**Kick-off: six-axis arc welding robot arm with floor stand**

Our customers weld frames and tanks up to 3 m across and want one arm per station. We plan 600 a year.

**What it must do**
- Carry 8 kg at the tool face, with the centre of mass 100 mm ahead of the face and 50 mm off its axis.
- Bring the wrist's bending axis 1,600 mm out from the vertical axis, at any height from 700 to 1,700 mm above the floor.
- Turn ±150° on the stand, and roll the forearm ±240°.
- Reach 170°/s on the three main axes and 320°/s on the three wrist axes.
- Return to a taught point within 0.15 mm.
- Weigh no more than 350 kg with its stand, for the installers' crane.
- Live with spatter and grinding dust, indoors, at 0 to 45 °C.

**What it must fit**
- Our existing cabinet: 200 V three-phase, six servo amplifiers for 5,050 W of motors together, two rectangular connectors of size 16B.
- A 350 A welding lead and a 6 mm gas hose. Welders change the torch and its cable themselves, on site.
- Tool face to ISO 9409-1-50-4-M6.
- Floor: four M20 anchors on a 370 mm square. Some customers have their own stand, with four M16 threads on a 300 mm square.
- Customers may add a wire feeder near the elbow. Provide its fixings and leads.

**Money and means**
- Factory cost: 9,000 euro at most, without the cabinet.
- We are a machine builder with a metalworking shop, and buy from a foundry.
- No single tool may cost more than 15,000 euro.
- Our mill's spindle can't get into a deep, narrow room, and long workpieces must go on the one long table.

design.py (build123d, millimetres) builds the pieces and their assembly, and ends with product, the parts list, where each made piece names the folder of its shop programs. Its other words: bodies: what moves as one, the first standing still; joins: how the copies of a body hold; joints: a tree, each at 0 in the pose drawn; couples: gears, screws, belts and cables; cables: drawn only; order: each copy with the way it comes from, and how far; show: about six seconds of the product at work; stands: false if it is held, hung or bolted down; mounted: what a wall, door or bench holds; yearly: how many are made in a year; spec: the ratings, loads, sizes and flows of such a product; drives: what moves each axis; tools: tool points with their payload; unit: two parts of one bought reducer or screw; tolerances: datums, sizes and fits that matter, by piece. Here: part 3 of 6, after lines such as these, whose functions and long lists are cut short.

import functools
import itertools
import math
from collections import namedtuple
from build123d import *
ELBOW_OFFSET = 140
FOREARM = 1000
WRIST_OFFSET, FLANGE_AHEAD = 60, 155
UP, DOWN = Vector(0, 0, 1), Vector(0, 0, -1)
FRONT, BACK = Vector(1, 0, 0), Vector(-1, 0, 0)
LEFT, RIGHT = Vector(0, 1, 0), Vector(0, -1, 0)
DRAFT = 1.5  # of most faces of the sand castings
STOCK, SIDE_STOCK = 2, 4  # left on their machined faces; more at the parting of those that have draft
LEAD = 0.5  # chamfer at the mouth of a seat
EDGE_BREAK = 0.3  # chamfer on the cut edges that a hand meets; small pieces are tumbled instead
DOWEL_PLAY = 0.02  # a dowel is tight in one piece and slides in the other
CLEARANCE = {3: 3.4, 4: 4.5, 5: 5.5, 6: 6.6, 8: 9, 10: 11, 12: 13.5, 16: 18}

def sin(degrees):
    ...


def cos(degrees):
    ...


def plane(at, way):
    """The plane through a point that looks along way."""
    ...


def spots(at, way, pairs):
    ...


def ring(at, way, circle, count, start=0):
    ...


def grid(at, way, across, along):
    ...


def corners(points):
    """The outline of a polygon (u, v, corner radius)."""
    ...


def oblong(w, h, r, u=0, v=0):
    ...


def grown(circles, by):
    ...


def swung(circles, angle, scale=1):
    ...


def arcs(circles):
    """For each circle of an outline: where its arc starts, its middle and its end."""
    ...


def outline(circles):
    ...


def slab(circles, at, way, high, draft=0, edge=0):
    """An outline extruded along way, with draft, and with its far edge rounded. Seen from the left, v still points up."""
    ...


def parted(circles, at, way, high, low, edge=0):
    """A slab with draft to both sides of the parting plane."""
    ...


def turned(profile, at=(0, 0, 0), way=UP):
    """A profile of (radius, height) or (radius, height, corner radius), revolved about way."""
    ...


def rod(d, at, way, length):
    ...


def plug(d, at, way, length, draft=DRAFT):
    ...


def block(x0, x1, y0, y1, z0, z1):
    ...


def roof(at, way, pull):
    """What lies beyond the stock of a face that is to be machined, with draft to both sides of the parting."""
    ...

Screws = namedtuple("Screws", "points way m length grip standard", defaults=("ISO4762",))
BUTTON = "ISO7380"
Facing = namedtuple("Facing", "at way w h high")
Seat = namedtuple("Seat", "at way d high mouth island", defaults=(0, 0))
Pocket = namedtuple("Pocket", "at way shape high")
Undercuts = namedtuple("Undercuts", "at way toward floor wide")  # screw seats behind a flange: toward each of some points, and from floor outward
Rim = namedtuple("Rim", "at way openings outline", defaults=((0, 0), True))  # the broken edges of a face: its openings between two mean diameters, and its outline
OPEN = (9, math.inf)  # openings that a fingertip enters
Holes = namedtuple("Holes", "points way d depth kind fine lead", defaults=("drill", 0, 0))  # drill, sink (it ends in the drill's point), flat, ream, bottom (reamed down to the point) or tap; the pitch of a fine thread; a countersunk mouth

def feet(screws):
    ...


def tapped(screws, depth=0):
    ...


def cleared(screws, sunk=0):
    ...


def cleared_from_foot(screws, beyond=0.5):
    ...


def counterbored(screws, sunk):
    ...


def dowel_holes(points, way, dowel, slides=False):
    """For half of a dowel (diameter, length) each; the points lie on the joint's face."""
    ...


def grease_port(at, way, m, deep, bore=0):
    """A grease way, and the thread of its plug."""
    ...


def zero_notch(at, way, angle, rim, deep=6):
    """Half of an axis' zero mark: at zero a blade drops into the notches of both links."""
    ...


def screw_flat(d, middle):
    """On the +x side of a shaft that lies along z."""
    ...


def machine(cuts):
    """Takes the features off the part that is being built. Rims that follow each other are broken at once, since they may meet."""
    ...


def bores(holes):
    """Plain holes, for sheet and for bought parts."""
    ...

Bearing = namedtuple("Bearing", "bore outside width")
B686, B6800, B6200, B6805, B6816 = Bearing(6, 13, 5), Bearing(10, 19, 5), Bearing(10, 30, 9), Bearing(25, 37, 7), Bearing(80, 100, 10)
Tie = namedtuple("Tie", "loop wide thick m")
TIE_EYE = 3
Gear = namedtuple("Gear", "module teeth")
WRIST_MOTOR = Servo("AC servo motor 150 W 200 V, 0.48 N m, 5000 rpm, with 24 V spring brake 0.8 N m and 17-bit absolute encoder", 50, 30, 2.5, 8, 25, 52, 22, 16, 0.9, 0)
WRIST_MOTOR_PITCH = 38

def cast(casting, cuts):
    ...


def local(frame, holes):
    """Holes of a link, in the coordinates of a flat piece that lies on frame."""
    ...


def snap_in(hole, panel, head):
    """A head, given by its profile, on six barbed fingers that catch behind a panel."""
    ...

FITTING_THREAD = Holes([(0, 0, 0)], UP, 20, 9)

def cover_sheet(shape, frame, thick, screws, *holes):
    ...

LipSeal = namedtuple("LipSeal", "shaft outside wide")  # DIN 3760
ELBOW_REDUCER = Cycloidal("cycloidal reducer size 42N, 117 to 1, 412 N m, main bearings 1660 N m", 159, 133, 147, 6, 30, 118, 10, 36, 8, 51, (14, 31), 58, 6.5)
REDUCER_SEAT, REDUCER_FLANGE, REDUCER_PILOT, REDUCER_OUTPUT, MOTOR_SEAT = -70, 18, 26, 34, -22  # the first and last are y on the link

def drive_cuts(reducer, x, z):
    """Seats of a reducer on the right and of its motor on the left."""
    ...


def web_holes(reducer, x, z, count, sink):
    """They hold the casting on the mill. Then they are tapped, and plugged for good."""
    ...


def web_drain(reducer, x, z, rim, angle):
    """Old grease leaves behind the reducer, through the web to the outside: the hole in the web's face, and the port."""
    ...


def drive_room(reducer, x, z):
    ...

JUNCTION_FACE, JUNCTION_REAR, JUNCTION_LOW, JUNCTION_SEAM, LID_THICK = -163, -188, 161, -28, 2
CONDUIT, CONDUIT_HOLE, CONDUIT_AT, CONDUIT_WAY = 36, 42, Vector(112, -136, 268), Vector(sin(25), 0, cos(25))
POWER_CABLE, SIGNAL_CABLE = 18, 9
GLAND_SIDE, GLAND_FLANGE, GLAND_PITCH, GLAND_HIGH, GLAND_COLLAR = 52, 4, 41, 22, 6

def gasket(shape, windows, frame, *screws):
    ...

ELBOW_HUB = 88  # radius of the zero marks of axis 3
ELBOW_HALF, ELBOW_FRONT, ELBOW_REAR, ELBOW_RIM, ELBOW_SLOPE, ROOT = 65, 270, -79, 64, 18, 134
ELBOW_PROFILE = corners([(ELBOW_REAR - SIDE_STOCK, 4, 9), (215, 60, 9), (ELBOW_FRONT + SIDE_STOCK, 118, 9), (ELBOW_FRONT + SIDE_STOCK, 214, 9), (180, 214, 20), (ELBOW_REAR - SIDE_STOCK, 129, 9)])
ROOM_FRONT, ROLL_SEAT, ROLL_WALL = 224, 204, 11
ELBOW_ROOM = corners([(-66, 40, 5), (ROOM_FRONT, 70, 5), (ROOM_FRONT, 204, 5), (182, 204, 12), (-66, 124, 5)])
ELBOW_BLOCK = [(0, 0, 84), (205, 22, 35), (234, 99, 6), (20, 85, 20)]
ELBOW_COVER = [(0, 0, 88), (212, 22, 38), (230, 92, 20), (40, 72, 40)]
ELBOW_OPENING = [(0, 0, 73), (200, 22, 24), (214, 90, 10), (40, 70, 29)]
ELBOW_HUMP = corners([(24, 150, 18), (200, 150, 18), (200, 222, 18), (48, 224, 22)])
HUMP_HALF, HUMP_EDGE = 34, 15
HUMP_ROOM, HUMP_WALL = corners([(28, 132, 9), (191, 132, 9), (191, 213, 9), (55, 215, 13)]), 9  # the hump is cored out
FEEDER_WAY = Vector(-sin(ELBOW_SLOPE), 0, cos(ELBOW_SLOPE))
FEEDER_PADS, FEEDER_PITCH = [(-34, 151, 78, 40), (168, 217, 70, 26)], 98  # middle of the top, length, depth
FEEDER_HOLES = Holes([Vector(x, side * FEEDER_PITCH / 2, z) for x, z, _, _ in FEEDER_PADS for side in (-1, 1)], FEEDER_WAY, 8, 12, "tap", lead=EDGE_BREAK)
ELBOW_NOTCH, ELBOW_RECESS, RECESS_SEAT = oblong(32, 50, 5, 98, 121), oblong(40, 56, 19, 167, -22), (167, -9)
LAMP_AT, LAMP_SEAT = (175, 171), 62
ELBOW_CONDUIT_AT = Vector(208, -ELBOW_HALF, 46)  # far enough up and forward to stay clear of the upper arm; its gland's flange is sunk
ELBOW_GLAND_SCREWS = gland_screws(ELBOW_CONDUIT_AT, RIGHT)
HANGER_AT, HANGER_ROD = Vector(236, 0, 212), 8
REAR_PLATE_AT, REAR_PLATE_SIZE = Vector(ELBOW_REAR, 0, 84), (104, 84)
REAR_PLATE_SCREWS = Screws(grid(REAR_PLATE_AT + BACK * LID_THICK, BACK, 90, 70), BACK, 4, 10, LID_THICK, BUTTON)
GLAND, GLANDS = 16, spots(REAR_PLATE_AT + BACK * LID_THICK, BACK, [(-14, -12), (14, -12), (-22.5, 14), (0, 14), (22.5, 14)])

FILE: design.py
ELBOW_COVER_SCREWS = Screws([Vector(ELBOW_COVER[k][0] + (ELBOW_COVER[k][2] - 6) * cos(a), ELBOW_RIM + 5, ELBOW_COVER[k][1] + (ELBOW_COVER[k][2] - 6) * sin(a))
                             for k, a in ((0, 170), (0, 270), (1, 290), (2, 45), (3, 100))], LEFT, 4, 12, 5)

# Trunk and signal cable end, each through a moulded sleeve, in the stem of a potted block. Its head lies in the cover's opening and has a keyed socket for every lead
ELBOW_FLOOR, BLOCK_UNDER, BLOCK_FACE, BLOCK_FOOT = -57, 9, 25, 6
BLOCK_STEM, BLOCK_HEAD = oblong(34, 52, 4, 113, 4), corners([(80, -42, 4), (190, -1, 4), (190, 36, 4), (80, 36, 4)])
BLOCK_SLEEVES = {POWER_CABLE: (Vector(148, -4.5, 19.6), 22), SIGNAL_CABLE: (Vector(148, -31.5, 14), 28)}  # the middle of the mouth, and its rise toward the gland
ELBOW_PLUG_SCREWS = Screws([Vector(x, ELBOW_FLOOR + BLOCK_FOOT, z) for x, z in ((106, 14), (102, -11))], LEFT, 4, 12, BLOCK_FOOT)
BlockPlug = namedtuple("BlockPlug", "poles amps wide high places")
PLUG_SUNK, PLUG_OUT, PLUG_GRIP = 9, 13, 0.04
BLOCK_PLUGS = {"Elbow lead plug": BlockPlug(6, 23, 26, 18, [(122, -11)]), "Feeder cable plug": BlockPlug(10, 9, 22, 12, [(93, -25)]),
               "Wrist lead plug": BlockPlug(6, 9, 14, 12, [(120, 27), (142, 27), (165, 27)]), "Encoder lead plug": BlockPlug(8, 3, 13, 9, [(91, 8), (120, 8), (142, 8), (165, 8)]),
               "Signal lead plug": BlockPlug(2, 9, 6, 12, [(85, 27), (95, 27), (105, 27), (183, 27)])}

# Axis 4 has one bearing: a crossed roller bearing that is screwed to the housing, behind a lip seal. The strain wave gear has none; its thin cup is screwed to the roll flange.
# The seats of both are bored in one set-up, and the gear's flange takes liquid sealant.
ROLL_REDUCER = "strain wave reducer, cup type size 25 without output bearing, 50 to 1, 39 N m, with a sealed hollow input shaft on two ball bearings, bore 29"  # its sizes are those of no one maker
ROLL_OD, ROLL_CIRCLE, ROLL_FLANGE, ROLL_BODY, ROLL_DEPTH, ROLL_TEETH = 85, 75, 16, 62, 7.5, 63.5
ROLL_IN, ROLL_BORE, ROLL_SHAFT, ROLL_INPUT = -13.5, 29, 35, 42
CUP_BOSS, CUP_BOSS_LONG, CUP_CIRCLE, CUP_PILOT = 52, 10, 42, 32
ROLL_AT = Vector(ROLL_SEAT, 0, ELBOW_OFFSET)
ROLL = plane(ROLL_AT, FRONT)
ROLL_BEARING, ROLL_ROLLERS, ROLL_CIRCLES, ROLL_SEAL = Bearing(55, 120, 15), 85, (65, 105), LipSeal(100, 120, 12)
ROLL_BEARING_FRONT = ELBOW_FRONT - ROLL_SEAL.wide - 1
ROLL_BEARING_AT, ROLL_BEARING_TURN = Vector(ROLL_BEARING_FRONT - ROLL_BEARING.width, 0, ELBOW_OFFSET), 22.5
ROLL_OUT, ROLL_PILOT, ROLL_RELIEF = ROLL_BEARING_AT.X - ROLL_SEAT, 12, 88
ROLL_CASE_SCREWS = Screws(ring(ROLL_AT + FRONT * ROLL_FLANGE, FRONT, ROLL_CIRCLE, 12, 15), FRONT, 4, 25, ROLL_FLANGE)
ROLL_BEARING_SCREWS = Screws(ring(ROLL_BEARING_AT + FRONT * 9.6, FRONT, ROLL_CIRCLES[1], 8, ROLL_BEARING_TURN), FRONT, 5, 25, 9.6)
ROLL_PORT_Y, ROLL_PORT_X = ELBOW_HALF + 4, (ROLL_BEARING_FRONT - ROLL_BEARING.width / 2, 231)  # new grease goes into the bearing's groove, the old leaves beside the cup
ROLL_PORTS = [grease_port((x, ROLL_PORT_Y, ELBOW_OFFSET), LEFT, 8, ROLL_PORT_Y - bore / 2 + 1) for x, bore in zip(ROLL_PORT_X, (ROLL_BEARING.outside, ROLL_RELIEF))]
ROLL_PULLEY_THICK = 12
ROLL_PULLEY_SCREWS = Screws(ring(ROLL_AT + FRONT * (ROLL_IN - ROLL_PULLEY_THICK), BACK, 35.5, 6), BACK, 3, 16, ROLL_PULLEY_THICK)
BELT_PITCH, BELT_WIDE, BELT_BACK, BELT_LAND, BELT_TOOTH = 3, 9, 0.8, 0.38, [(0.35, 1.15), (0.65, 0.94), (0.88, 0.55), (1.1, 0)]  # HTD 3M
PULLEY_HUB, PULLEY_FLANGE, PULLEY_FACE, PULLEY_BORE = 7.5, 1.2, 10.3, 8
PULLEY_MIDDLE = PULLEY_HUB + PULLEY_FLANGE + PULLEY_FACE / 2
Belt = namedtuple("Belt", "teeth driver driven")
ROLL_BELT, BEND_BELT, TWIST_BELT = Belt(86, 32, 48), Belt(156, 32, 32), Belt(119, 32, 30)


def pitch_radius(teeth):
    return teeth * BELT_PITCH / (2 * math.pi)


def centres(belt):
    r1, r2, apart = pitch_radius(belt.driver), pitch_radius(belt.driven), 100
    for _ in range(8):
        a = math.asin((r1 - r2) / apart)
        apart = (belt.teeth * BELT_PITCH - r1 * (math.pi + 2 * a) - r2 * (math.pi - 2 * a)) / (2 * math.cos(a))
    return apart


ROLL_BELT_X = ROLL_SEAT + ROLL_IN - ROLL_PULLEY_THICK / 2
ROLL_MOTOR_AT = Vector(164.5, 0, ELBOW_OFFSET - centres(ROLL_BELT))
MOUNT_THICK = 3
# The motor's bracket is milled from the solid. It lies on a ledge close beside the motor, and slides along the ledge's front wall to tension the belt
BRACKET_HIGH, BRACKET_END, BRACKET_THICK, BRACKET_FOOT = 50, 226, 8, 18
LEDGE, LEDGE_Y, LEDGE_THICK = oblong(40, 76, 6, 215, 78), 30, 14
BRACKET_SCREWS = Screws(grid((209, LEDGE_Y + BRACKET_FOOT, ROLL_MOTOR_AT.Z), LEFT, 14, 30), LEFT, 5, 30, BRACKET_FOOT)
ELBOW_BUNDLE = (15, 8)
ELBOW_TIE = Tie(oblong(15, 13, 4, *ELBOW_BUNDLE), 4.8, 1.4, 4)  # it holds the leads that twist through axis 4
ELBOW_TIE_AT = ROLL_MOTOR_AT + Vector(BRACKET_THICK / 2, LEDGE_Y + BRACKET_FOOT, 4)
ELBOW_TIE_SCREWS = Screws([ELBOW_TIE_AT + LEFT * TIE_EYE], LEFT, ELBOW_TIE.m, 10, TIE_EYE)


def wrist_motor_screws(at, way, grip=MOUNT_THICK, length=10):
    return Screws(grid(Vector(at) + way * grip, way, WRIST_MOTOR_PITCH, WRIST_MOTOR_PITCH), way, 4, length, grip)


ROLL_MOTOR_SCREWS = wrist_motor_screws(ROLL_MOTOR_AT, FRONT, BRACKET_THICK, 14)
ELBOW_HOLD, ELBOW_WEB_PLUGS = web_holes(ELBOW_REDUCER, 0, 0, 4, 13)
ELBOW_WELL, ELBOW_DRAIN = web_drain(ELBOW_REDUCER, 0, 0, 90, -112.5)
ELBOW_CUTS = [
    Pocket((0, REDUCER_SEAT, 0), RIGHT, oblong(190, 190, 94), STOCK + 0.5), Rim((0, REDUCER_SEAT, 0), RIGHT), ELBOW_WELL, zero_notch((0, REDUCER_SEAT, 0), RIGHT, 180, ELBOW_HUB),
    Pocket((0, -ELBOW_HALF + 12, 0), RIGHT, ELBOW_NOTCH, 19), Pocket((0, -ELBOW_HALF + 2, 0), RIGHT, ELBOW_RECESS, 7), Seat((RECESS_SEAT[0], -ELBOW_HALF + 3.5, RECESS_SEAT[1]), RIGHT, 24, 2),
    *[cut for way in (RIGHT, LEFT) for at in [Vector(LAMP_AT[0], 0, LAMP_AT[1]) + way * LAMP_SEAT] for cut in (Seat(at, way, 36, 6), Holes([at], way, 20, 11, "tap"))],
    Pocket(ELBOW_CONDUIT_AT, RIGHT, oblong(GLAND_SIDE + 1, GLAND_SIDE + 1, 5), GLAND_FLANGE + 0.5), Seat(ELBOW_CONDUIT_AT + LEFT * 10, RIGHT, CONDUIT_HOLE, 11, 10), tapped(ELBOW_GLAND_SCREWS, 8),
    *[Rim((0, y, 0), RIGHT, OPEN) for y in (REDUCER_SEAT + 1, -ELBOW_HALF, 2 - ELBOW_HALF)],
    Pocket((0, ELBOW_RIM, 0), LEFT, grown(ELBOW_COVER, 3), STOCK + 0.5), Rim((0, ELBOW_RIM, 0), LEFT), Rim((0, ELBOW_HALF, 0), LEFT, OPEN, False),
    *drive_cuts(ELBOW_REDUCER, 0, 0),
    tapped(ELBOW_COVER_SCREWS), Pocket((BRACKET_END - 20, LEDGE_Y, ROLL_MOTOR_AT.Z), LEFT, oblong(40.1, BRACKET_HIGH + 10, 6.5), ELBOW_RIM - LEDGE_Y + 0.5), tapped(BRACKET_SCREWS),
    Facing((ELBOW_FRONT, 0, 146), FRONT, 150, 160, SIDE_STOCK + 1), Rim((ELBOW_FRONT, 0, 0), FRONT), zero_notch((ELBOW_FRONT, 0, ELBOW_OFFSET), FRONT, 90, ROOT / 2),
    Seat(ROLL_BEARING_AT, FRONT, ROLL_BEARING.outside, ELBOW_FRONT - ROLL_BEARING_AT.X + 1, ELBOW_FRONT - ROLL_BEARING_AT.X),
    Seat(ROLL_AT + FRONT * ROLL_PILOT, FRONT, ROLL_RELIEF, ROLL_OUT - ROLL_PILOT + 1), Seat(ROLL_AT, FRONT, ROLL_OD, ROLL_PILOT + 1, ROLL_PILOT),
    Seat(ROLL_AT + BACK * (ROLL_WALL + 1), FRONT, ROLL_BODY + 1, ROLL_WALL + 2), tapped(ROLL_BEARING_SCREWS),
    Pocket(REAR_PLATE_AT, BACK, oblong(150, 100, 11, 0, 4), 20),
    Pocket(REAR_PLATE_AT + FRONT * 15, BACK, oblong(68, 56, 8), 15.5), tapped(REAR_PLATE_SCREWS),
    Seat(HANGER_AT, UP, 25, 5), Holes([HANGER_AT], UP, 8, 14, "tap"),
]
ELBOW_JIG_HOLES = [FEEDER_HOLES, ELBOW_WEB_PLUGS, *ELBOW_DRAIN, tapped(ROLL_CASE_SCREWS), tapped(ELBOW_PLUG_SCREWS, 8), *ROLL_PORTS[0], *ROLL_PORTS[1]]

@functools.cache
def elbow_casting():
    zero, axis = (0, 0, 0), (0, 0, ELBOW_OFFSET)
    with BuildPart() as outer:
        add(parted(ELBOW_PROFILE, zero, LEFT, ELBOW_HALF, ELBOW_HALF, 6))
        add(turned([(0, 170), (56, 170), (67, 215), (68, ELBOW_FRONT + 6), (0, ELBOW_FRONT + 6)], axis, FRONT))  # seat of axis 4
        add(roof((ELBOW_FRONT + 0.5, 0, 0), FRONT, LEFT), mode=Mode.SUBTRACT)
        add(slab(ELBOW_BLOCK, zero, RIGHT, -REDUCER_SEAT - 1, DRAFT, 3))
        add(plug(180, zero, RIGHT, STOCK - REDUCER_SEAT))
        add(slab(grown(ELBOW_COVER, 2), zero, LEFT, ELBOW_RIM + STOCK, DRAFT))
        add(plug(198, zero, LEFT, ELBOW_RIM - 3, 7))
        add(parted(ELBOW_HUMP, zero, LEFT, HUMP_HALF, HUMP_HALF, HUMP_EDGE))
        add(slab([(x, ELBOW_OFFSET, 12) for x in ROLL_PORT_X], zero, LEFT, ROLL_PORT_Y, DRAFT))  # boss for the grease plugs
        for x, z, long, deep in FEEDER_PADS:
            shape = [(u + x, v + z, r) for u, v, r in swung(oblong(long, deep, 6, 0, -deep / 2), ELBOW_SLOPE)]
            add(parted(shape, zero, LEFT, ELBOW_HALF + 4, ELBOW_HALF + 4))
    with BuildPart() as room:
        add(slab(ELBOW_ROOM, (0, -56, 0), LEFT, 108))
        add(parted(HUMP_ROOM, zero, LEFT, HUMP_HALF - HUMP_WALL, HUMP_HALF - HUMP_WALL, HUMP_EDGE - HUMP_WALL))
        add(slab(ELBOW_OPENING, (0, ELBOW_FLOOR, 0), LEFT, ELBOW_RIM + STOCK - ELBOW_FLOOR))
        add(rod(174, (0, REDUCER_SEAT, 0), LEFT, MOTOR_SEAT + STOCK - REDUCER_SEAT), mode=Mode.SUBTRACT)  # solid round the reducer
        add(slab(grown(ELBOW_NOTCH, 6), (0, -60, 0), LEFT, 13), mode=Mode.SUBTRACT)
        for x, z, _, _ in FEEDER_PADS:  # bosses under the feeder's threads
            add([rod(22, Vector(x, side * FEEDER_PITCH / 2, z), -FEEDER_WAY, 24) for side in (-1, 1)], mode=Mode.SUBTRACT)
        add(rod(ROLL_BEARING.outside - 2, ROLL_AT + BACK * ROLL_WALL, FRONT, ROOM_FRONT - ROLL_SEAT + ROLL_WALL + 1), mode=Mode.SUBTRACT)  # solid round the strain wave gear
        add(slab(LEDGE, (0, LEDGE_Y + STOCK, 0), RIGHT, LEDGE_THICK + STOCK), mode=Mode.SUBTRACT)
        body, gear, bearing = (d / 2 - STOCK for d in (ROLL_BODY, ROLL_OD, ROLL_BEARING.outside))
        front = ELBOW_FRONT + SIDE_STOCK + STOCK - ROLL_SEAT
        add(turned([(0, -ROLL_WALL - 2), (body, -ROLL_WALL - 2), (body, STOCK), (gear, STOCK), (gear, ROLL_OUT + STOCK), (bearing, ROLL_OUT + STOCK), (bearing, front), (0, front)], ROLL_AT, FRONT))
    return outer.part, [room.part, drive_room(ELBOW_REDUCER, 0, 0)]


def make_elbow_housing():
    return cast(elbow_casting(), ELBOW_HOLD + ELBOW_CUTS + ELBOW_JIG_HOLES)


COVER_WALL, ELBOW_COVER_HIGH, ELBOW_CAP_HIGH = 3.8, 30, 82
ELBOW_COVER_CUTS = [Facing((81, 0, 12), RIGHT, 350, 215, STOCK + 0.5), Holes([p + RIGHT * ELBOW_RIM for p in feet(ELBOW_COVER_SCREWS)], RIGHT, CLEARANCE[4], 6)]


def elbow_dome(inset):
    low = (0, -STOCK, 0)
    with BuildPart() as dome:
        add(slab(grown(ELBOW_COVER, -10 - inset), low, LEFT, ELBOW_COVER_HIGH + STOCK - inset, DRAFT, 8 - inset))
        add(turned([(0, 0), (75 - inset, 0), (67 - inset, ELBOW_CAP_HIGH + STOCK - inset, 20 - inset), (0, ELBOW_CAP_HIGH + STOCK - inset)], low, LEFT))
    return dome.part


@functools.cache
def elbow_cover_casting():
    return elbow_dome(0) + slab(ELBOW_COVER, (0, -STOCK, 0), LEFT, ELBOW_COVER_SCREWS.grip + STOCK, DRAFT), [elbow_dome(COVER_WALL)]


def make_elbow_cover():
    return cast(elbow_cover_casting(), ELBOW_COVER_CUTS)


def make_elbow_rear_plate():
    return cover_sheet(oblong(*REAR_PLATE_SIZE, 4), plane(REAR_PLATE_AT, BACK), LID_THICK, REAR_PLATE_SCREWS, Holes(GLANDS, BACK, GLAND, LID_THICK))


@functools.cache
def make_gland(cable):
    """A snap-in strain relief bush."""
    return snap_in(GLAND, LID_THICK, [(11, 0), (11, 4), (9.5, 4), (9, 14, 2), (cable / 2, 14), (cable / 2, 0)])


def make_lamp_body():
    with BuildPart() as body:
        add(turned([(0, -34), (8.5, -34), (8.5, -FITTING_THREAD.depth), (10, -FITTING_THREAD.depth), (10, 0), (16.5, 0), (16, 5, 1), (12.5, 5), (12.5, 2), (0, 2)]))
    return body.part


def make_lamp_lens():
    with BuildPart() as lens:
        add(turned([(0, 2), (12.5, 2), (12, 9, 4), (0, 9.5)]))
    return lens.part


def make_plug_block():
    with BuildPart() as plugs:
        add(slab(BLOCK_STEM, (0, ELBOW_FLOOR, 0), LEFT, BLOCK_UNDER - ELBOW_FLOOR))
        add(slab(BLOCK_HEAD, (0, BLOCK_UNDER, 0), LEFT, BLOCK_FACE - BLOCK_UNDER))
        for d, (mouth, rise) in BLOCK_SLEEVES.items():
            add(rod(d + 7, mouth, Vector(-cos(rise), 0, -sin(rise)), 26))
            add(rod(d, mouth, Vector(-cos(rise), 0, -sin(rise)), PLUG_SUNK), mode=Mode.SUBTRACT)
        add([slab(oblong(size.wide - 2, size.high - 2, 1, *place), (0, BLOCK_FACE, 0), RIGHT, PLUG_SUNK) for size in BLOCK_PLUGS.values() for place in size.places], mode=Mode.SUBTRACT)
        add(bores(cleared(ELBOW_PLUG_SCREWS)) + [rod(9, p, LEFT, BLOCK_FACE - ELBOW_FLOOR) for p in ELBOW_PLUG_SCREWS.points], mode=Mode.SUBTRACT)
    return plugs.part


@functools.cache
def make_block_plug(name):
    """Keyed by the shape of its contacts' cells, with a latch on one side."""
    size = BLOCK_PLUGS[name]
    with BuildPart() as shell:
        add([slab(oblong(size.wide, size.high, 1), (0, 0, 0), UP, PLUG_OUT), slab(oblong(size.wide - 2 + PLUG_GRIP, size.high - 2 + PLUG_GRIP, 1), (0, 0, 0), DOWN, PLUG_SUNK - 0.5)])
        add(block(-1.7, 1.7, -size.high / 2 - 2, 0, 0, PLUG_OUT - 3))
    return shell.part


def make_roll_reducer_housing():
    """The circular spline, with the cover that carries the input shaft."""
    r, shaft, teeth = ROLL_OD / 2 - 0.01, ROLL_SHAFT / 2 + 0.1, ROLL_TEETH / 2 + 0.1
    with BuildPart() as case:
        add(turned([(shaft, -ROLL_DEPTH), (ROLL_BODY / 2, -ROLL_DEPTH), (ROLL_BODY / 2, 0), (r - LEAD, 0), (r, LEAD), (r, ROLL_FLANGE), (teeth, ROLL_FLANGE), (teeth, 5), (shaft, 5)]))
        add(bores(local(ROLL, cleared(ROLL_CASE_SCREWS))), mode=Mode.SUBTRACT)
    return case.part


ROLL_OUTPUT_HOLES = Holes(ring((0, 0, ROLL_OUT), UP, CUP_CIRCLE, 8, 22.5), UP, 5, CUP_BOSS_LONG - 1, "tap")
ROLL_INPUT_HOLES = Holes(ring((0, 0, ROLL_IN), DOWN, 35.5, 6), DOWN, 3, 4.5, "tap")
CUP_FLOOR = ROLL_OUT - CUP_BOSS_LONG - 2


def make_roll_reducer_output():
    """The flexspline: its wall and floor give, and its teeth slide endwise in the circular spline."""
    r, neck, boss = ROLL_TEETH / 2 - 0.1, CUP_PILOT / 2 + 4, ROLL_OUT - CUP_BOSS_LONG
    with BuildPart() as cup:
        add(turned([(r - 1, 6), (r, 6), (r, CUP_FLOOR + 1), (neck, CUP_FLOOR + 1), (neck, boss), (CUP_BOSS / 2, boss), (CUP_BOSS / 2, ROLL_OUT), (CUP_PILOT / 2, ROLL_OUT), (CUP_PILOT / 2, CUP_FLOOR), (r - 1, CUP_FLOOR)]))
        add(bores(ROLL_OUTPUT_HOLES), mode=Mode.SUBTRACT)
    return cup.part


def make_roll_reducer_input():
    with BuildPart() as shaft:
        add([rod(ROLL_SHAFT, (0, 0, ROLL_IN), UP, CUP_FLOOR - 0.5 - ROLL_IN), rod(ROLL_INPUT, (0, 0, ROLL_IN), UP, -ROLL_DEPTH - 0.2 - ROLL_IN)])
        add([rod(ROLL_INPUT, (0, 0, 5.2), UP, 2), rod(ROLL_TEETH - 2.4, (0, 0, 7), UP, 8)])  # the wave generator, drawn round
        add(bores(ROLL_INPUT_HOLES), mode=Mode.SUBTRACT)
        Hole(ROLL_BORE / 2)
    return shaft.part


def roller_track(r):
    """The V in which the crossed rollers run; they are drawn as one ridge on the inner ring."""
    middle, half = ROLL_BEARING.width / 2, 4.2
    return [(r, middle - half), (r + half, middle), (r, middle + half)]


def make_roll_bearing_outer_ring():
    r, track, wide = ROLL_BEARING.outside / 2, ROLL_ROLLERS / 2 + 0.25, ROLL_BEARING.width
    with BuildPart() as outer:
        add(turned([(track, 0), *roller_track(track), (track, wide), (r - 0.75, wide), (r, wide - 0.75), (r, 0.75), (r - 0.75, 0)]))
        with Locations((0, 0, wide)), PolarLocations(ROLL_CIRCLES[1] / 2, 8, ROLL_BEARING_TURN):
            CounterBoreHole(CLEARANCE[5] / 2, 9.5 / 2, wide - ROLL_BEARING_SCREWS.grip)
        with Locations((0, 0, wide / 2)):  # the grease groove and its two holes
            Torus(r, 1.2, mode=Mode.SUBTRACT)
        add(rod(1.6, (0, -r, wide / 2), LEFT, 2 * r), mode=Mode.SUBTRACT)
    return outer.part


ROLL_BEARING_HOLES = Holes(ring((0, 0, ROLL_BEARING.width), UP, ROLL_CIRCLES[0], 8), UP, 5, ROLL_BEARING.width, "tap")


def make_roll_bearing_inner_ring():
    r, track, wide = ROLL_BEARING.bore / 2, ROLL_ROLLERS / 2 - 0.25, ROLL_BEARING.width
    with BuildPart() as inner:
        add(turned([(track, 0), *roller_track(track), (track, wide), (r + 0.75, wide), (r, wide - 0.75), (r, 0.75), (r + 0.75, 0)]))
        add(bores(ROLL_BEARING_HOLES), mode=Mode.SUBTRACT)
    return inner.part


def pulley_teeth(teeth):
    r = pitch_radius(teeth) - BELT_LAND
    with BuildSketch() as wheel:
        Circle(r)
        with PolarLocations(r, teeth):
            RectangleRounded(2.56, 2, 0.88, mode=Mode.SUBTRACT)
    return wheel.sketch


@functools.cache
def make_pulley(teeth, flanged):
    """The motor's pulley guides the belt; the driven one has no flanges, so that the belt slides onto it."""
    with BuildPart() as pulley:
        add(rod(18, (0, 0, 0), UP, PULLEY_HUB + PULLEY_FLANGE))
        if flanged:
            add([rod(2 * pitch_radius(teeth) + 3, (0, 0, z), UP, PULLEY_FLANGE) for z in (PULLEY_HUB, PULLEY_HUB + PULLEY_FLANGE + PULLEY_FACE)])
        extrude(Plane.XY.offset(PULLEY_HUB + PULLEY_FLANGE) * pulley_teeth(teeth), amount=PULLEY_FACE)
        Hole(PULLEY_BORE / 2)
        add(bores(PULLEY_SET), mode=Mode.SUBTRACT)
    return pulley.part


PULLEY_SET = Holes([(9, 0, 4.5)], FRONT, 4, 6, "tap")


def make_roll_pulley():
    with BuildPart() as pulley:
        extrude(pulley_teeth(ROLL_BELT.driven), amount=ROLL_PULLEY_THICK)
        Hole(ROLL_BORE / 2)
        with PolarLocations(35.5 / 2, 6):
            Hole(CLEARANCE[3] / 2)
    return pulley.part


def make_belt(belt):
    """The driver lies at the origin, the driven pulley on +x; the teeth are drawn on the straight runs."""
    r1, r2, apart = pitch_radius(belt.driver), pitch_radius(belt.driven), centres(belt)
    loop = [(0, 0, r1), (apart, 0, r2)]
    bends = arcs(grown(loop, -BELT_LAND))
    with BuildPart() as band:
        with BuildSketch(Plane.XY.offset(-BELT_WIDE / 2)):
            add(outline(grown(loop, BELT_BACK)))
            add(outline(grown(loop, -BELT_LAND)), mode=Mode.SUBTRACT)
            teeth = []
            for start, end in ((Vector(bends[0][2]), Vector(bends[1][0])), (Vector(bends[1][2]), Vector(bends[0][0]))):
                along = (end - start).normalized()
                shape = [(-u, h) for u, h in BELT_TOOTH[::-1]] + BELT_TOOTH
                for k in range(3, int((end - start).length / BELT_PITCH) - 2):
                    teeth.append(Face(Wire.make_polygon([start + along * (k * BELT_PITCH + u) + UP.cross(along) * h for u, h in shape[::-1]])))
            add(teeth)
        extrude(amount=BELT_WIDE)
    return band.part


def mount_holes():
    return [rod(WRIST_MOTOR.pilot + 0.2, (0, 0, 0), UP, MOUNT_THICK), *bores(cleared(wrist_motor_screws((0, 0, 0), UP)))]


SLOT = 4  # travel for tensioning a belt
BRACKET_NEAR, BRACKET_TOP = 27, LEDGE_Y + BRACKET_FOOT
BRACKET_FACE, BRACKET_LOW = ROLL_MOTOR_AT.X + BRACKET_THICK, ROLL_MOTOR_AT.Z - BRACKET_HIGH / 2
BRACKET_SHAPE = corners([(ROLL_MOTOR_AT.X, -BRACKET_NEAR, 1), (BRACKET_FACE, -BRACKET_NEAR, 1), (BRACKET_FACE, LEDGE_Y, 6.5), (BRACKET_END, LEDGE_Y, 1), (BRACKET_END, BRACKET_TOP, 1), (ROLL_MOTOR_AT.X, BRACKET_TOP, 1)])
BRACKET_OUTLINE = corners([(ROLL_MOTOR_AT.X - 1, BRACKET_LOW, 0.5), (BRACKET_END, BRACKET_LOW, 8), (BRACKET_END, BRACKET_LOW + BRACKET_HIGH, 8), (ROLL_MOTOR_AT.X - 1, BRACKET_LOW + BRACKET_HIGH, 0.5)])
BRACKET_CUTS = [
    Pocket((ROLL_BELT_X - 1, LEDGE_Y - 7, ROLL_MOTOR_AT.Z + 15), LEFT, oblong(21, 38, 4.5), BRACKET_FOOT + 7.5),  # the belt is seen and gauged through this notch
    *[Pocket(p + RIGHT * 0.5, LEFT, oblong(CLEARANCE[5], CLEARANCE[5] + SLOT, 2.7), BRACKET_FOOT + 1) for p in feet(BRACKET_SCREWS)], tapped(ELBOW_TIE_SCREWS),
    Seat(ROLL_MOTOR_AT + FRONT * (BRACKET_THICK + 0.5), BACK, WRIST_MOTOR.pilot, BRACKET_THICK + 1, BRACKET_THICK + 0.5), cleared_from_foot(ROLL_MOTOR_SCREWS),
]


def make_roll_motor_bracket():
    with BuildPart() as bracket:
        add(slab(BRACKET_SHAPE, (0, 0, BRACKET_LOW), UP, BRACKET_HIGH))
        add(slab(BRACKET_OUTLINE, (0, -BRACKET_NEAR, 0), LEFT, BRACKET_NEAR + BRACKET_TOP), mode=Mode.INTERSECT)
        machine(BRACKET_CUTS)
    return bracket.part


# ---------------------------------------------------------------- forearm: x along axis 4, from axis 3
TUBE, TUBE_WALL = 106, 6
TUBE_START, TUBE_FLANGE, CONE_END, TUBE_END = 290, 12, 430, 747
ROOT_SPIGOT, FORK_SPIGOT, SPIGOT_HIGH = 82, 72, 3
ROOT_FLAT, BLEND_START = 49.5, 660  # four flats run out along the cone; the tube's end spreads to the fork's section
ROLL_GUARD, ROLL_GUARD_WALL, ROLL_GUARD_START = 27, 2, 170
ROOT_SCREWS = Screws([p for start in (33, 57) for p in ring((TUBE_START + TUBE_FLANGE, 0, 0), FRONT, 117, 4, start)], FRONT, 6, 25, TUBE_FLANGE)
FORK_SCREWS = Screws(grid((TUBE_END - TUBE_FLANGE, 0, 0), BACK, 82, 88), BACK, 6, 25, TUBE_FLANGE)
FORK_HALF, FORK_HIGH, CHEEK_IN = 50, 55, 34

# A dowel clocks the tube at each end, so that the zero of axis 4 holds when forearm or wrist is refitted
ROOT_DOWEL_AT, FORK_DOWEL_AT, TUBE_DOWEL = Vector(TUBE_START, 0, -57), Vector(TUBE_END, 0, -46), (6, 12)
SEAT_STOCK, SEAT_CUTTER = 1.5, 3  # the screws' seats are cut by a disc cutter that reaches behind the flanges

# The roll flange's origin lies on the bearing's inner ring. Its spigot passes the ring and centres the gear's cup
ROLL_FLANGE_FRAME = plane((ROLL_BEARING_FRONT, 0, 0), FRONT)
ROLL_NECK, ROLL_FLANGE_FRONT, ROLL_FLANGE_END = (x - ROLL_BEARING_FRONT for x in (ELBOW_FRONT + 1, TUBE_START, TUBE_START + SPIGOT_HIGH))
ROLL_FLANGE_SCREWS = Screws(ring((ROLL_BEARING_FRONT + 13, 0, 0), FRONT, ROLL_CIRCLES[0], 8), FRONT, 5, 25, 13)
CUP_SCREWS = Screws(ring((ROLL_BEARING_FRONT + ROLL_FLANGE_SCREWS.grip, 0, 0), FRONT, CUP_CIRCLE, 8, 22.5), FRONT, 5, 35, ROLL_FLANGE_SCREWS.grip + ROLL_BEARING.width)


def spigot(d, start, end, lead=LEAD):
    return [(d / 2 - lead, start), (d / 2, start + lead), (d / 2, end)]


ROLL_FLANGE_REAR = [*spigot(CUP_PILOT - 0.02, -ROLL_BEARING.width - SPIGOT_HIGH, -ROLL_BEARING.width), *spigot(ROLL_BEARING.bore - 0.01, -ROLL_BEARING.width, 0), (ROLL_ROLLERS / 2 - 2, 0), (ROLL_ROLLERS / 2 - 2, 1),
                    *spigot(ROLL_SEAL.shaft, 1, ROLL_NECK, 1), *spigot(ROOT, ROLL_NECK, ROLL_FLANGE_FRONT - EDGE_BREAK)]
ROLL_FLANGE_NOSE = [(ROOT / 2 - EDGE_BREAK, ROLL_FLANGE_FRONT), (ROOT_SPIGOT / 2, ROLL_FLANGE_FRONT), (ROOT_SPIGOT / 2, ROLL_FLANGE_END - LEAD), (ROOT_SPIGOT / 2 - LEAD, ROLL_FLANGE_END)]
ROLL_FLANGE_BORE = [(ROLL_GUARD / 2 + LEAD, ROLL_FLANGE_END), (ROLL_GUARD / 2, ROLL_FLANGE_END - LEAD), (ROLL_GUARD / 2, ROLL_FLANGE_REAR[0][1])]
ROLL_FLANGE_PROFILE = ROLL_FLANGE_REAR + ROLL_FLANGE_NOSE + ROLL_FLANGE_BORE
ROLL_FLANGE_HOLES = [*[holes for screws in (ROLL_FLANGE_SCREWS, CUP_SCREWS) for holes in (counterbored(screws, ROLL_FLANGE_END - ROLL_FLANGE_SCREWS.grip), cleared(screws))],
                     tapped(ROOT_SCREWS, ROLL_FLANGE_FRONT - ROLL_NECK), dowel_holes([ROOT_DOWEL_AT], FRONT, TUBE_DOWEL)]
ROLL_FLANGE_CUTS = [*[local(ROLL_FLANGE_FRAME, holes) for holes in ROLL_FLANGE_HOLES], zero_notch((0, 0, ROLL_NECK), DOWN, 90, ROOT / 2)]


def make_roll_flange():
    return cast((turned(ROLL_FLANGE_PROFILE), []), ROLL_FLANGE_CUTS)


# Both mouths are flared and blunt, since it turns round the wrist's leads.
ROLL_GUARD_LONG, ROLL_GUARD_SEAT, ROLL_GUARD_BORE = TUBE_START + SPIGOT_HIGH - ROLL_GUARD_START, ROLL_GUARD + 0.07, ROLL_GUARD / 2 - ROLL_GUARD_WALL  # a press fit
ROLL_GUARD_PROFILE = [(ROLL_GUARD_BORE, 2.5), (ROLL_GUARD_BORE + 0.3, 0.8), (ROLL_GUARD_BORE + 1, 0), (ROLL_GUARD / 2 - LEAD, 0), (ROLL_GUARD / 2 - 0.1, 1.5), (ROLL_GUARD / 2 - 0.1, ROLL_GUARD_LONG - 15),
                      (ROLL_GUARD_SEAT / 2, ROLL_GUARD_LONG - 14), (ROLL_GUARD_SEAT / 2, ROLL_GUARD_LONG), (16, ROLL_GUARD_LONG), (16, ROLL_GUARD_LONG + 3),
                      (ROLL_GUARD_BORE + 2.5, ROLL_GUARD_LONG + 3), (ROLL_GUARD_BORE + 0.7, ROLL_GUARD_LONG + 1.8), (ROLL_GUARD_BORE, ROLL_GUARD_LONG - 1)]


def make_roll_guard_tube():
    with BuildPart() as tube:
        add(turned(ROLL_GUARD_PROFILE))
    return tube.part


def tube_slot(at, way):
    """For a dowel; it is long toward the spigot."""
    d, deep = TUBE_DOWEL[0], TUBE_DOWEL[1] / 2 + 1
    return Pocket(at - way * deep, way, oblong(d + DOWEL_PLAY, d + 1, d / 2), deep + 0.5)


TUBE_CUTS = [
    Facing((TUBE_START, 0, 0), BACK, 140, 140, SIDE_STOCK + 0.5), Rim((TUBE_START, 0, 0), BACK),
    Seat((TUBE_START + SPIGOT_HIGH + 1, 0, 0), BACK, ROOT_SPIGOT + 0.03, SPIGOT_HIGH + 2, SPIGOT_HIGH + 1), cleared_from_foot(ROOT_SCREWS), tube_slot(ROOT_DOWEL_AT, BACK),
    Undercuts((TUBE_START + TUBE_FLANGE, 0, 0), BACK, ring((TUBE_START + TUBE_FLANGE, 0, 0), FRONT, ROOT, 4, 45), 51, SEAT_CUTTER),
    Facing((TUBE_END, 0, 0), FRONT, 120, 120, SIDE_STOCK + 0.5), Rim((TUBE_END, 0, 0), FRONT),
    Seat((TUBE_END - SPIGOT_HIGH - 1, 0, 0), FRONT, FORK_SPIGOT + 0.03, SPIGOT_HIGH + 2, SPIGOT_HIGH + 1), cleared_from_foot(FORK_SCREWS), tube_slot(FORK_DOWEL_AT, FRONT),
    Undercuts((TUBE_END - TUBE_FLANGE, 0, 0), FRONT, FORK_SCREWS.points, 54.5, SEAT_CUTTER),
]


def fork_section(inset=0):
    """Across the forearm, with draft from its middle plane."""
    y, z = FORK_HALF - inset, FORK_HIGH - inset
    return corners([(0, -z - 0.6, 200), (y, -z + 0.6, 8), (y, z - 0.6, 8), (0, z + 0.6, 200), (-y, z - 0.6, 8), (-y, -z + 0.6, 8)])


@functools.cache
def forearm_casting():
    root, lugs = TUBE_START + TUBE_FLANGE, TUBE_END - TUBE_FLANGE
    with BuildPart() as outer:
        add(turned([(0, TUBE_START - 5), (ROOT / 2, TUBE_START - 5), (ROOT / 2, root + 2), (ROOT / 2 - 3, root + 6, 6), (TUBE / 2, CONE_END, 300), (TUBE / 2, lugs + 4), (0, lugs + 4)], (0, 0, 0), FRONT))
        flat = Plane((root, 0, ROOT_FLAT), x_dir=(CONE_END - root, 0, TUBE / 2 + 0.5 - ROOT_FLAT), z_dir=(ROOT_FLAT - TUBE / 2 - 0.5, 0, CONE_END - root))
        # Each screw seat is cast with a bevel at its rim and another at its foot, so that the disc cutter leaves no square edge.
        long, foot, rim = CONE_END - root + 10, SEAT_CUTTER + 0.5, SEAT_STOCK + EDGE_BREAK
        over = flat * Solid.extrude(Face(Wire.make_polygon([(u, -60, w) for u, w in ((foot, 0), (long, 0), (long, 30), (-5, 30), (-5, 5 + foot))])), LEFT * 120)
        behind = turned([(0, SEAT_STOCK), (ROOT / 2 - rim, SEAT_STOCK), (ROOT / 2 + 2, SEAT_STOCK - rim - 2), (ROOT / 2 + 2, long), (0, long)], (root, 0, 0), FRONT)
        add([Rot(45 + 90 * k, 0, 0) * (over & behind) for k in range(4)], mode=Mode.SUBTRACT)
        with BuildPart(mode=Mode.PRIVATE) as blend:
            add(turned([(0, BLEND_START), (TUBE / 2 - 1, BLEND_START), (72, lugs), (0, lugs)], (0, 0, 0), FRONT))
            add(slab(fork_section(), (BLEND_START, 0, 0), FRONT, lugs - BLEND_START), mode=Mode.INTERSECT)
            for p in FORK_SCREWS.points:  # scallops for the screws, open toward the mould's halves
                scallop = [(p.Y, p.Z, 6.9), (p.Y + math.copysign(30, p.Y), p.Z + math.copysign(20, p.Z), 28)]
                add(slab(scallop, (BLEND_START, 0, 0), FRONT, lugs - SEAT_STOCK - BLEND_START), mode=Mode.SUBTRACT)
        add([blend.part, slab(fork_section(), (lugs, 0, 0), FRONT, TUBE_FLANGE + 5)])
        add([roof((TUBE_START, 0, 0), BACK, LEFT), roof((TUBE_END, 0, 0), FRONT, LEFT)], mode=Mode.SUBTRACT)
    rear, front, inside = ROOT_SPIGOT / 2 - STOCK, FORK_SPIGOT / 2 - STOCK, TUBE / 2 - TUBE_WALL
    room = turned([(0, TUBE_START - 5), (rear, TUBE_START - 5), (rear, root), (inside - 4, root + 20, 20), (inside, CONE_END), (inside, lugs - 20, 20), (front, lugs), (front, TUBE_END + 5), (0, TUBE_END + 5)], (0, 0, 0), FRONT)
    return outer.part, [room]


def make_forearm_tube():
    return cast(forearm_casting(), TUBE_CUTS)


# Wrist fork, with the motors of axes 5 and 6 across it
GAP_REAR, CHEEK_REAR, COVER_REAR = FOREARM - 99, 786, 833  # the covers' raised part ends in a round near the last
FORK_PARTING, FORK_ROOM = -42, (-30, 16)
BEND_MOTOR_X, TWIST_MOTOR_X = FOREARM - centres(BEND_BELT), FOREARM - centres(TWIST_BELT)
MOTOR_FACE = 42
MOTOR_PLATE_SIDE, MOTOR_PLATE_PITCH = [(10, -31, 6), (19, -19, 7), (19, 19, 7), (10, 31, 6)], (16, 64)  # its corners are cut back, to leave a land for the cover's gasket
MOTOR_PLATE = MOTOR_PLATE_SIDE + swung(MOTOR_PLATE_SIDE, 180)
FORK_WINDOW = oblong(108, 54, 6, 841, 0)
BEND_MOTOR_AT, TWIST_MOTOR_AT = Vector(BEND_MOTOR_X, -MOTOR_FACE, 0), Vector(TWIST_MOTOR_X, MOTOR_FACE, 0)
BEND_MOTOR_SCREWS, TWIST_MOTOR_SCREWS = wrist_motor_screws(BEND_MOTOR_AT, RIGHT), wrist_motor_screws(TWIST_MOTOR_AT, LEFT)
BEND_PLATE_SCREWS, TWIST_PLATE_SCREWS = [Screws(grid(at + way * MOUNT_THICK, way, *MOTOR_PLATE_PITCH), way, 4, 10, MOUNT_THICK) for at, way in ((BEND_MOTOR_AT, RIGHT), (TWIST_MOTOR_AT, LEFT))]
COVER_FLANGE, COVER_HIGH, COVER_SCREW_X = 5, 24, (COVER_REAR + 2, FOREARM - 52)
COVER_GAP = 1  # each cover lies on a gasket of closed-cell EPDM foam, which is squeezed to this
COVER_Y = FORK_HALF + COVER_GAP
RIGHT_COVER_SCREWS, LEFT_COVER_SCREWS = [Screws([Vector(x, 0, z) + way * (COVER_Y + COVER_FLANGE) for x in COVER_SCREW_X for z in (-48, 48)], way, 4, 14, COVER_FLANGE + COVER_GAP, BUTTON) for way in (RIGHT, LEFT)]
CHEEK_SCREWS = Screws([Vector(x, FORK_HALF - 7, z) for x in (816, 889) for z in (-46, 46)], LEFT, 6, 20, FORK_HALF - 7 - CHEEK_IN)
CHEEK_DOWELS, CHEEK_DOWEL = [Vector(855, CHEEK_IN, -46), Vector(870, CHEEK_IN, 46)], (6, 16)
BELT_Y = 61.5
PULLEY_Y = BELT_Y - PULLEY_MIDDLE
PULLEY_SET_Y = PULLEY_Y + PULLEY_SET.points[0][2]
# The leads of motors 5 and 6 are gripped on the fork's spigot, so that the twist of axis 4 doesn't reach their plugs.
LEAD_GRIP, LEAD_GRIP_PITCH, LEAD_GRIP_AT, GRIP_LANE = (66, 34, 10), 56, Vector(TUBE_END - SPIGOT_HIGH, 0, 0), (7, 9)
LEAD_GRIP_SCREWS = Screws(spots(LEAD_GRIP_AT + BACK * LEAD_GRIP[2], BACK, [(-LEAD_GRIP_PITCH / 2, 0), (LEAD_GRIP_PITCH / 2, 0)]), BACK, 4, 16, LEAD_GRIP[2])
WRIST_LEAD, ENCODER_LEAD = 6, 4.5
BEND_MARK = 25  # the angle of axis 5's zero mark
BEND_REDUCER = "strain wave reducer, flat unit 20, 80 to 1, 34 N m, with crossed roller bearing, and a sealed input shaft on two ball bearings"  # its sizes are those of no one maker
BEND_BODY, BEND_OD, BEND_FLANGE, BEND_OUTPUT, BEND_OUT = 70, 88, 9, 56, 12
BEND_CASE_SCREWS = Screws(ring((FOREARM, 3 - FORK_HALF, 0), RIGHT, 80, 8, 22.5), RIGHT, 4, 20, FORK_HALF - 3 - CHEEK_IN)


def plate_pocket(x):
    return [(x + u + math.copysign(SLOT / 2, u), v, r) for u, v, r in grown(MOTOR_PLATE, 0.5)]


def plug_bay(x):
    """Room for a motor's two plugs, and for the fingers that pull them once the cover is off."""
    return oblong(40, 77, 9, x, 0)

FORK_CUTS = [
    Facing((900, -FORK_HALF, 0), RIGHT, 330, 120, STOCK + 0.5),
    Pocket((0, -MOTOR_FACE, 0), RIGHT, plate_pocket(BEND_MOTOR_X), FORK_HALF - MOTOR_FACE + 0.5),
    Seat((FOREARM, 3 - FORK_HALF, 0), RIGHT, 90, 3.5), Pocket((0, FORK_ROOM[0] + 0.5, 0), RIGHT, plug_bay(TWIST_MOTOR_X), FORK_HALF + FORK_ROOM[0] + 1),
    tapped(BEND_PLATE_SCREWS, 8), tapped(RIGHT_COVER_SCREWS), cleared(BEND_CASE_SCREWS),
    Facing((TUBE_END + 20, FORK_HALF, 0), LEFT, 60, 120, STOCK + 0.5),
    Pocket((0, CHEEK_IN, 0), LEFT, oblong(136, 136, 11, CHEEK_REAR + 68, 0), FORK_HALF - CHEEK_IN + 0.5),
    Pocket((0, -CHEEK_IN, 0), LEFT, oblong(170, 136, 11, GAP_REAR + 85, 0), 2 * CHEEK_IN + 0.5), Pocket((0, FORK_ROOM[1] - 0.5, 0), LEFT, plug_bay(BEND_MOTOR_X), CHEEK_IN - FORK_ROOM[1] + 1),
    Seat((FOREARM, -FORK_HALF + 2, 0), LEFT, BEND_BODY + 0.02, FORK_HALF - CHEEK_IN - 1, FORK_HALF - CHEEK_IN - 2),
    tapped(CHEEK_SCREWS), dowel_holes(CHEEK_DOWELS, LEFT, CHEEK_DOWEL),
    Facing((TUBE_END - SPIGOT_HIGH, 0, 0), BACK, 120, 120, SIDE_STOCK + 0.5),
    Seat((TUBE_END, 0, 0), BACK, 160, SPIGOT_HIGH + 0.5, 0, FORK_SPIGOT),
    Seat((786, 0, 0), BACK, 44, 786 - TUBE_END + SPIGOT_HIGH + 0.5), tapped(FORK_SCREWS), tapped(LEAD_GRIP_SCREWS), dowel_holes([FORK_DOWEL_AT], BACK, TUBE_DOWEL),
    Rim((TUBE_END, 0, 0), BACK), Rim((0, -FORK_HALF, 0), RIGHT), *[Rim((0, y, 0), LEFT) for y in (FORK_HALF, CHEEK_IN, -CHEEK_IN)],
    zero_notch((FOREARM, -CHEEK_IN, 0), LEFT, BEND_MARK, FORK_HIGH),
]


@functools.cache
def fork_casting():
    at, rear = (0, FORK_PARTING, 0), TUBE_END - SPIGOT_HIGH - SIDE_STOCK
    with BuildPart() as outer:
        cheek = [(rear + 1, 1 - FORK_HIGH, 1), (FOREARM, 0, FORK_HIGH), (rear + 1, FORK_HIGH - 1, 1)]
        add(parted(cheek, at, LEFT, STOCK - CHEEK_IN - FORK_PARTING, FORK_HALF + STOCK + FORK_PARTING))
        add(slab(oblong(GAP_REAR + 3 - rear, 2 * FORK_HIGH, 3, (GAP_REAR + 3 + rear) / 2), at, LEFT, CHEEK_IN + STOCK - FORK_PARTING, 1))
        add(slab(oblong(CHEEK_REAR + 3 - rear, 2 * FORK_HIGH, 3, (CHEEK_REAR + 3 + rear) / 2), at, LEFT, FORK_HALF + STOCK - FORK_PARTING, 1))
        add(turned([(69.5, rear - 1), (90, rear - 1), (90, COVER_REAR), (77, COVER_REAR)], (0, 0, 0), FRONT), mode=Mode.SUBTRACT)  # the corners blend out from the tube's
    with BuildPart() as room:
        add(slab(FORK_WINDOW, (0, -FORK_HALF - STOCK, 0), LEFT, 2 * FORK_HALF + STOCK))
        add(slab(oblong(134, 94, 10, 826), (0, FORK_ROOM[0], 0), LEFT, FORK_ROOM[1] - FORK_ROOM[0]))
    return outer.part, [room.part, plug(BEND_BODY - 4, (FOREARM, STOCK - CHEEK_IN, 0), RIGHT, FORK_HALF - CHEEK_IN + 2 * STOCK, 3)]


def make_wrist_fork():
    return cast(fork_casting(), FORK_CUTS)


def make_lead_grip():
    """A split frame; its rubber insert is squeezed round the four leads."""
    long, wide, thick = LEAD_GRIP
    with BuildPart() as grip:
        with BuildSketch():
            RectangleRounded(long, wide, 16)
            for d, side in ((WRIST_LEAD, -1), (ENCODER_LEAD, 1)):
                with Locations([(k * GRIP_LANE[0], k * side * GRIP_LANE[1]) for k in (-1, 1)]):
                    Circle(d / 2, mode=Mode.SUBTRACT)
            with GridLocations(LEAD_GRIP_PITCH, 1, 2, 1):
                Circle(CLEARANCE[4] / 2, mode=Mode.SUBTRACT)
        extrude(amount=thick)
    return grip.part


CHEEK_WINDOW = corners([(790, -27, 20), (895, -27, 6), (895, 27, 6), (790, 27, 20)])
CHEEK = [(CHEEK_REAR + 12, 12 - FORK_HIGH + 1, 12), (FOREARM, 0, FORK_HIGH - 1), (CHEEK_REAR + 12, FORK_HIGH - 1 - 12, 12)]
CHEEK_CUTS = [
    Pocket((0, MOTOR_FACE, 0), LEFT, plate_pocket(TWIST_MOTOR_X), FORK_HALF - MOTOR_FACE + 0.5),
    *[Pocket((0, CHEEK_IN - 0.5, 0), LEFT, shape, FORK_HALF - CHEEK_IN + 1) for shape in (CHEEK_WINDOW, plug_bay(BEND_MOTOR_X))],
    counterbored(CHEEK_SCREWS, 7), cleared(CHEEK_SCREWS), tapped(TWIST_PLATE_SCREWS, 8), tapped(LEFT_COVER_SCREWS),
    Seat((FOREARM, CHEEK_IN - 0.5, 0), LEFT, 32, FORK_HALF - CHEEK_IN + 1),
    Seat((FOREARM, CHEEK_IN + 8.2, 0), RIGHT, B6805.outside, 9, 8.2), dowel_holes(CHEEK_DOWELS, RIGHT, CHEEK_DOWEL, True),
]


def make_left_cheek():
    return cast((slab(CHEEK, (0, CHEEK_IN, 0), LEFT, FORK_HALF - CHEEK_IN), []), CHEEK_CUTS)


def make_motor_plate():
    with BuildPart() as plate:
        with BuildSketch():
            add(outline(MOTOR_PLATE))
            with GridLocations(*MOTOR_PLATE_PITCH, 2, 2):
                SlotCenterToCenter(SLOT, CLEARANCE[4], mode=Mode.SUBTRACT)
        extrude(amount=MOUNT_THICK)
        add(mount_holes(), mode=Mode.SUBTRACT)
    return plate.part


# Belt cover, the same on both sides; its origin lies on axis 5.
COVER_SHAPE = corners([(-226, -FORK_HIGH, 48), (FORK_HIGH, -FORK_HIGH, 54.5), (FORK_HIGH, FORK_HIGH, 54.5), (-226, FORK_HIGH, 48)])
COVER_WINDOW = corners([(-216, -40, 32), (-36, -40, 10), (-22, -46, 10), (46, -46, 45.5), (46, 46, 45.5), (-22, 46, 10), (-36, 40, 10), (-216, 40, 32)])  # of its gasket
COVER_RAISED = [(COVER_REAR - FOREARM - 3, 0, 41), (-56, -53, -12), (0, 0, 52), (-56, 53, -12)]
WRIST_COVER_CUTS = [Facing((-84, 0, 0), DOWN, 290, 120, STOCK + 0.5), Holes([(p.X - FOREARM, p.Z, 0) for p in RIGHT_COVER_SCREWS.points], DOWN, CLEARANCE[4], COVER_FLANGE + 0.5)]


@functools.cache
def wrist_cover_casting():
    low = (0, 0, -STOCK)
    with BuildPart() as outer:
        add(slab(COVER_SHAPE, low, UP, COVER_FLANGE + STOCK, DRAFT, 1.5))
        add(slab(COVER_RAISED, low, UP, COVER_HIGH + STOCK, 3, 8))
    return outer.part, [slab(grown(COVER_RAISED, -COVER_WALL), low, UP, COVER_HIGH + STOCK - COVER_WALL, 3, 8 - COVER_WALL)]


def make_wrist_cover():
    return cast(wrist_cover_casting(), WRIST_COVER_CUTS)


COVER_GASKET_SHAPE = grown(COVER_SHAPE, -1)


def make_wrist_gasket():
    return gasket(COVER_GASKET_SHAPE, [COVER_WINDOW], plane((FOREARM, -FORK_HALF, 0), RIGHT), RIGHT_COVER_SCREWS)


BEND_CASE_HOLES = Holes(ring((0, 0, 0), DOWN, 80, 8, 22.5), DOWN, 4, BEND_FLANGE, "tap")
BEND_OUTPUT_HOLES = Holes(ring((0, 0, BEND_OUT), UP, 44, 8, 22.5), UP, 4, 8, "tap")


def make_bend_reducer_case():
    with BuildPart() as case:
        add(turned([(5.1, -13), (14, -13), (14, -12), (BEND_BODY / 2 - LEAD, -12), (BEND_BODY / 2, LEAD - 12), (BEND_BODY / 2, 0), (BEND_OD / 2, 0), (BEND_OD / 2, BEND_FLANGE), (BEND_OUTPUT / 2 + 0.2, BEND_FLANGE),
                    (BEND_OUTPUT / 2 + 0.2, 0.8), (24.2, 0.8), (24.2, -6.2), (9.55, -6.2), (9.55, -11.2), (5.1, -11.2)]))
        add(bores(BEND_CASE_HOLES), mode=Mode.SUBTRACT)
    return case.part


def make_bend_reducer_output():
    with BuildPart() as disc:
        add(rod(BEND_OUTPUT, (0, 0, 1), UP, BEND_OUT - 1))
        chamfer(disc.edges().sort_by(Axis.Z)[-1], LEAD)
        add([*bores(BEND_OUTPUT_HOLES), rod(19.1, (0, 0, 1), UP, 5.2)], mode=Mode.SUBTRACT)
    return disc.part


def make_bend_wave_generator():
    """With a ball bearing on each side, drawn as a collar."""
    end = CHEEK_IN - BELT_Y - 6
    with BuildPart() as generator:
        add(turned([(0, end), (PULLEY_BORE / 2, end), (PULLEY_BORE / 2, -13.5), (5, -13.5), (5, -11), (9.5, -11), (9.5, -6), (24, -6), (24, 0.6), (9.5, 0.6), (9.5, 6), (0, 6)]))
        machine([screw_flat(PULLEY_BORE, CHEEK_IN - PULLEY_SET_Y)])
    return generator.part


# ---------------------------------------------------------------- wrist: x along axis 6, origin on axis 5
HUB, CROSS_HUB, WRIST_HALF, WRIST_LID, NOSE, NOSE_FACE = 43, 37, 33, 23.5, 80, 98
WRIST_CAST = CHEEK_IN - 2  # its cast sides run between the cheeks
WRIST_PROFILE = [(0, 0, HUB), (84, 36, 12), (84, 85, 12), (0, WRIST_OFFSET, CROSS_HUB)]
GEAR_LID = [(0, 0, HUB - 0.5), (0, WRIST_OFFSET, CROSS_HUB - 0.5)]
SPUR, IDLER, MITRE = Gear(1, 24), Gear(1, 36), Gear(1.25, 20)  # with an idler between them, the spur wheels run at 6.5 m/s at most, in grease
IDLER_AT = Vector(0, 0, SPUR.module * (SPUR.teeth + IDLER.teeth) / 2)
SPUR_LOW, SPUR_WIDE, SPUR_FLOOR = 15, 7, 14
MITRE_BACK = 24  # mounting distance
BEND_FACE = BEND_OUT - CHEEK_IN
BEND_OUTPUT_SCREWS = Screws(ring((0, BEND_FACE + 10, 0), LEFT, 44, 8, 22.5), LEFT, 4, 16, 10)
GEAR_LID_SCREWS = Screws([Vector(x, WRIST_HALF - 3.5, z) for x, z in ((-38.5, 0), (0, -38.5), (38.5, 0), (-23, 83), (23, 83))], LEFT, 3, 12, WRIST_HALF - 3.5 - WRIST_LID)
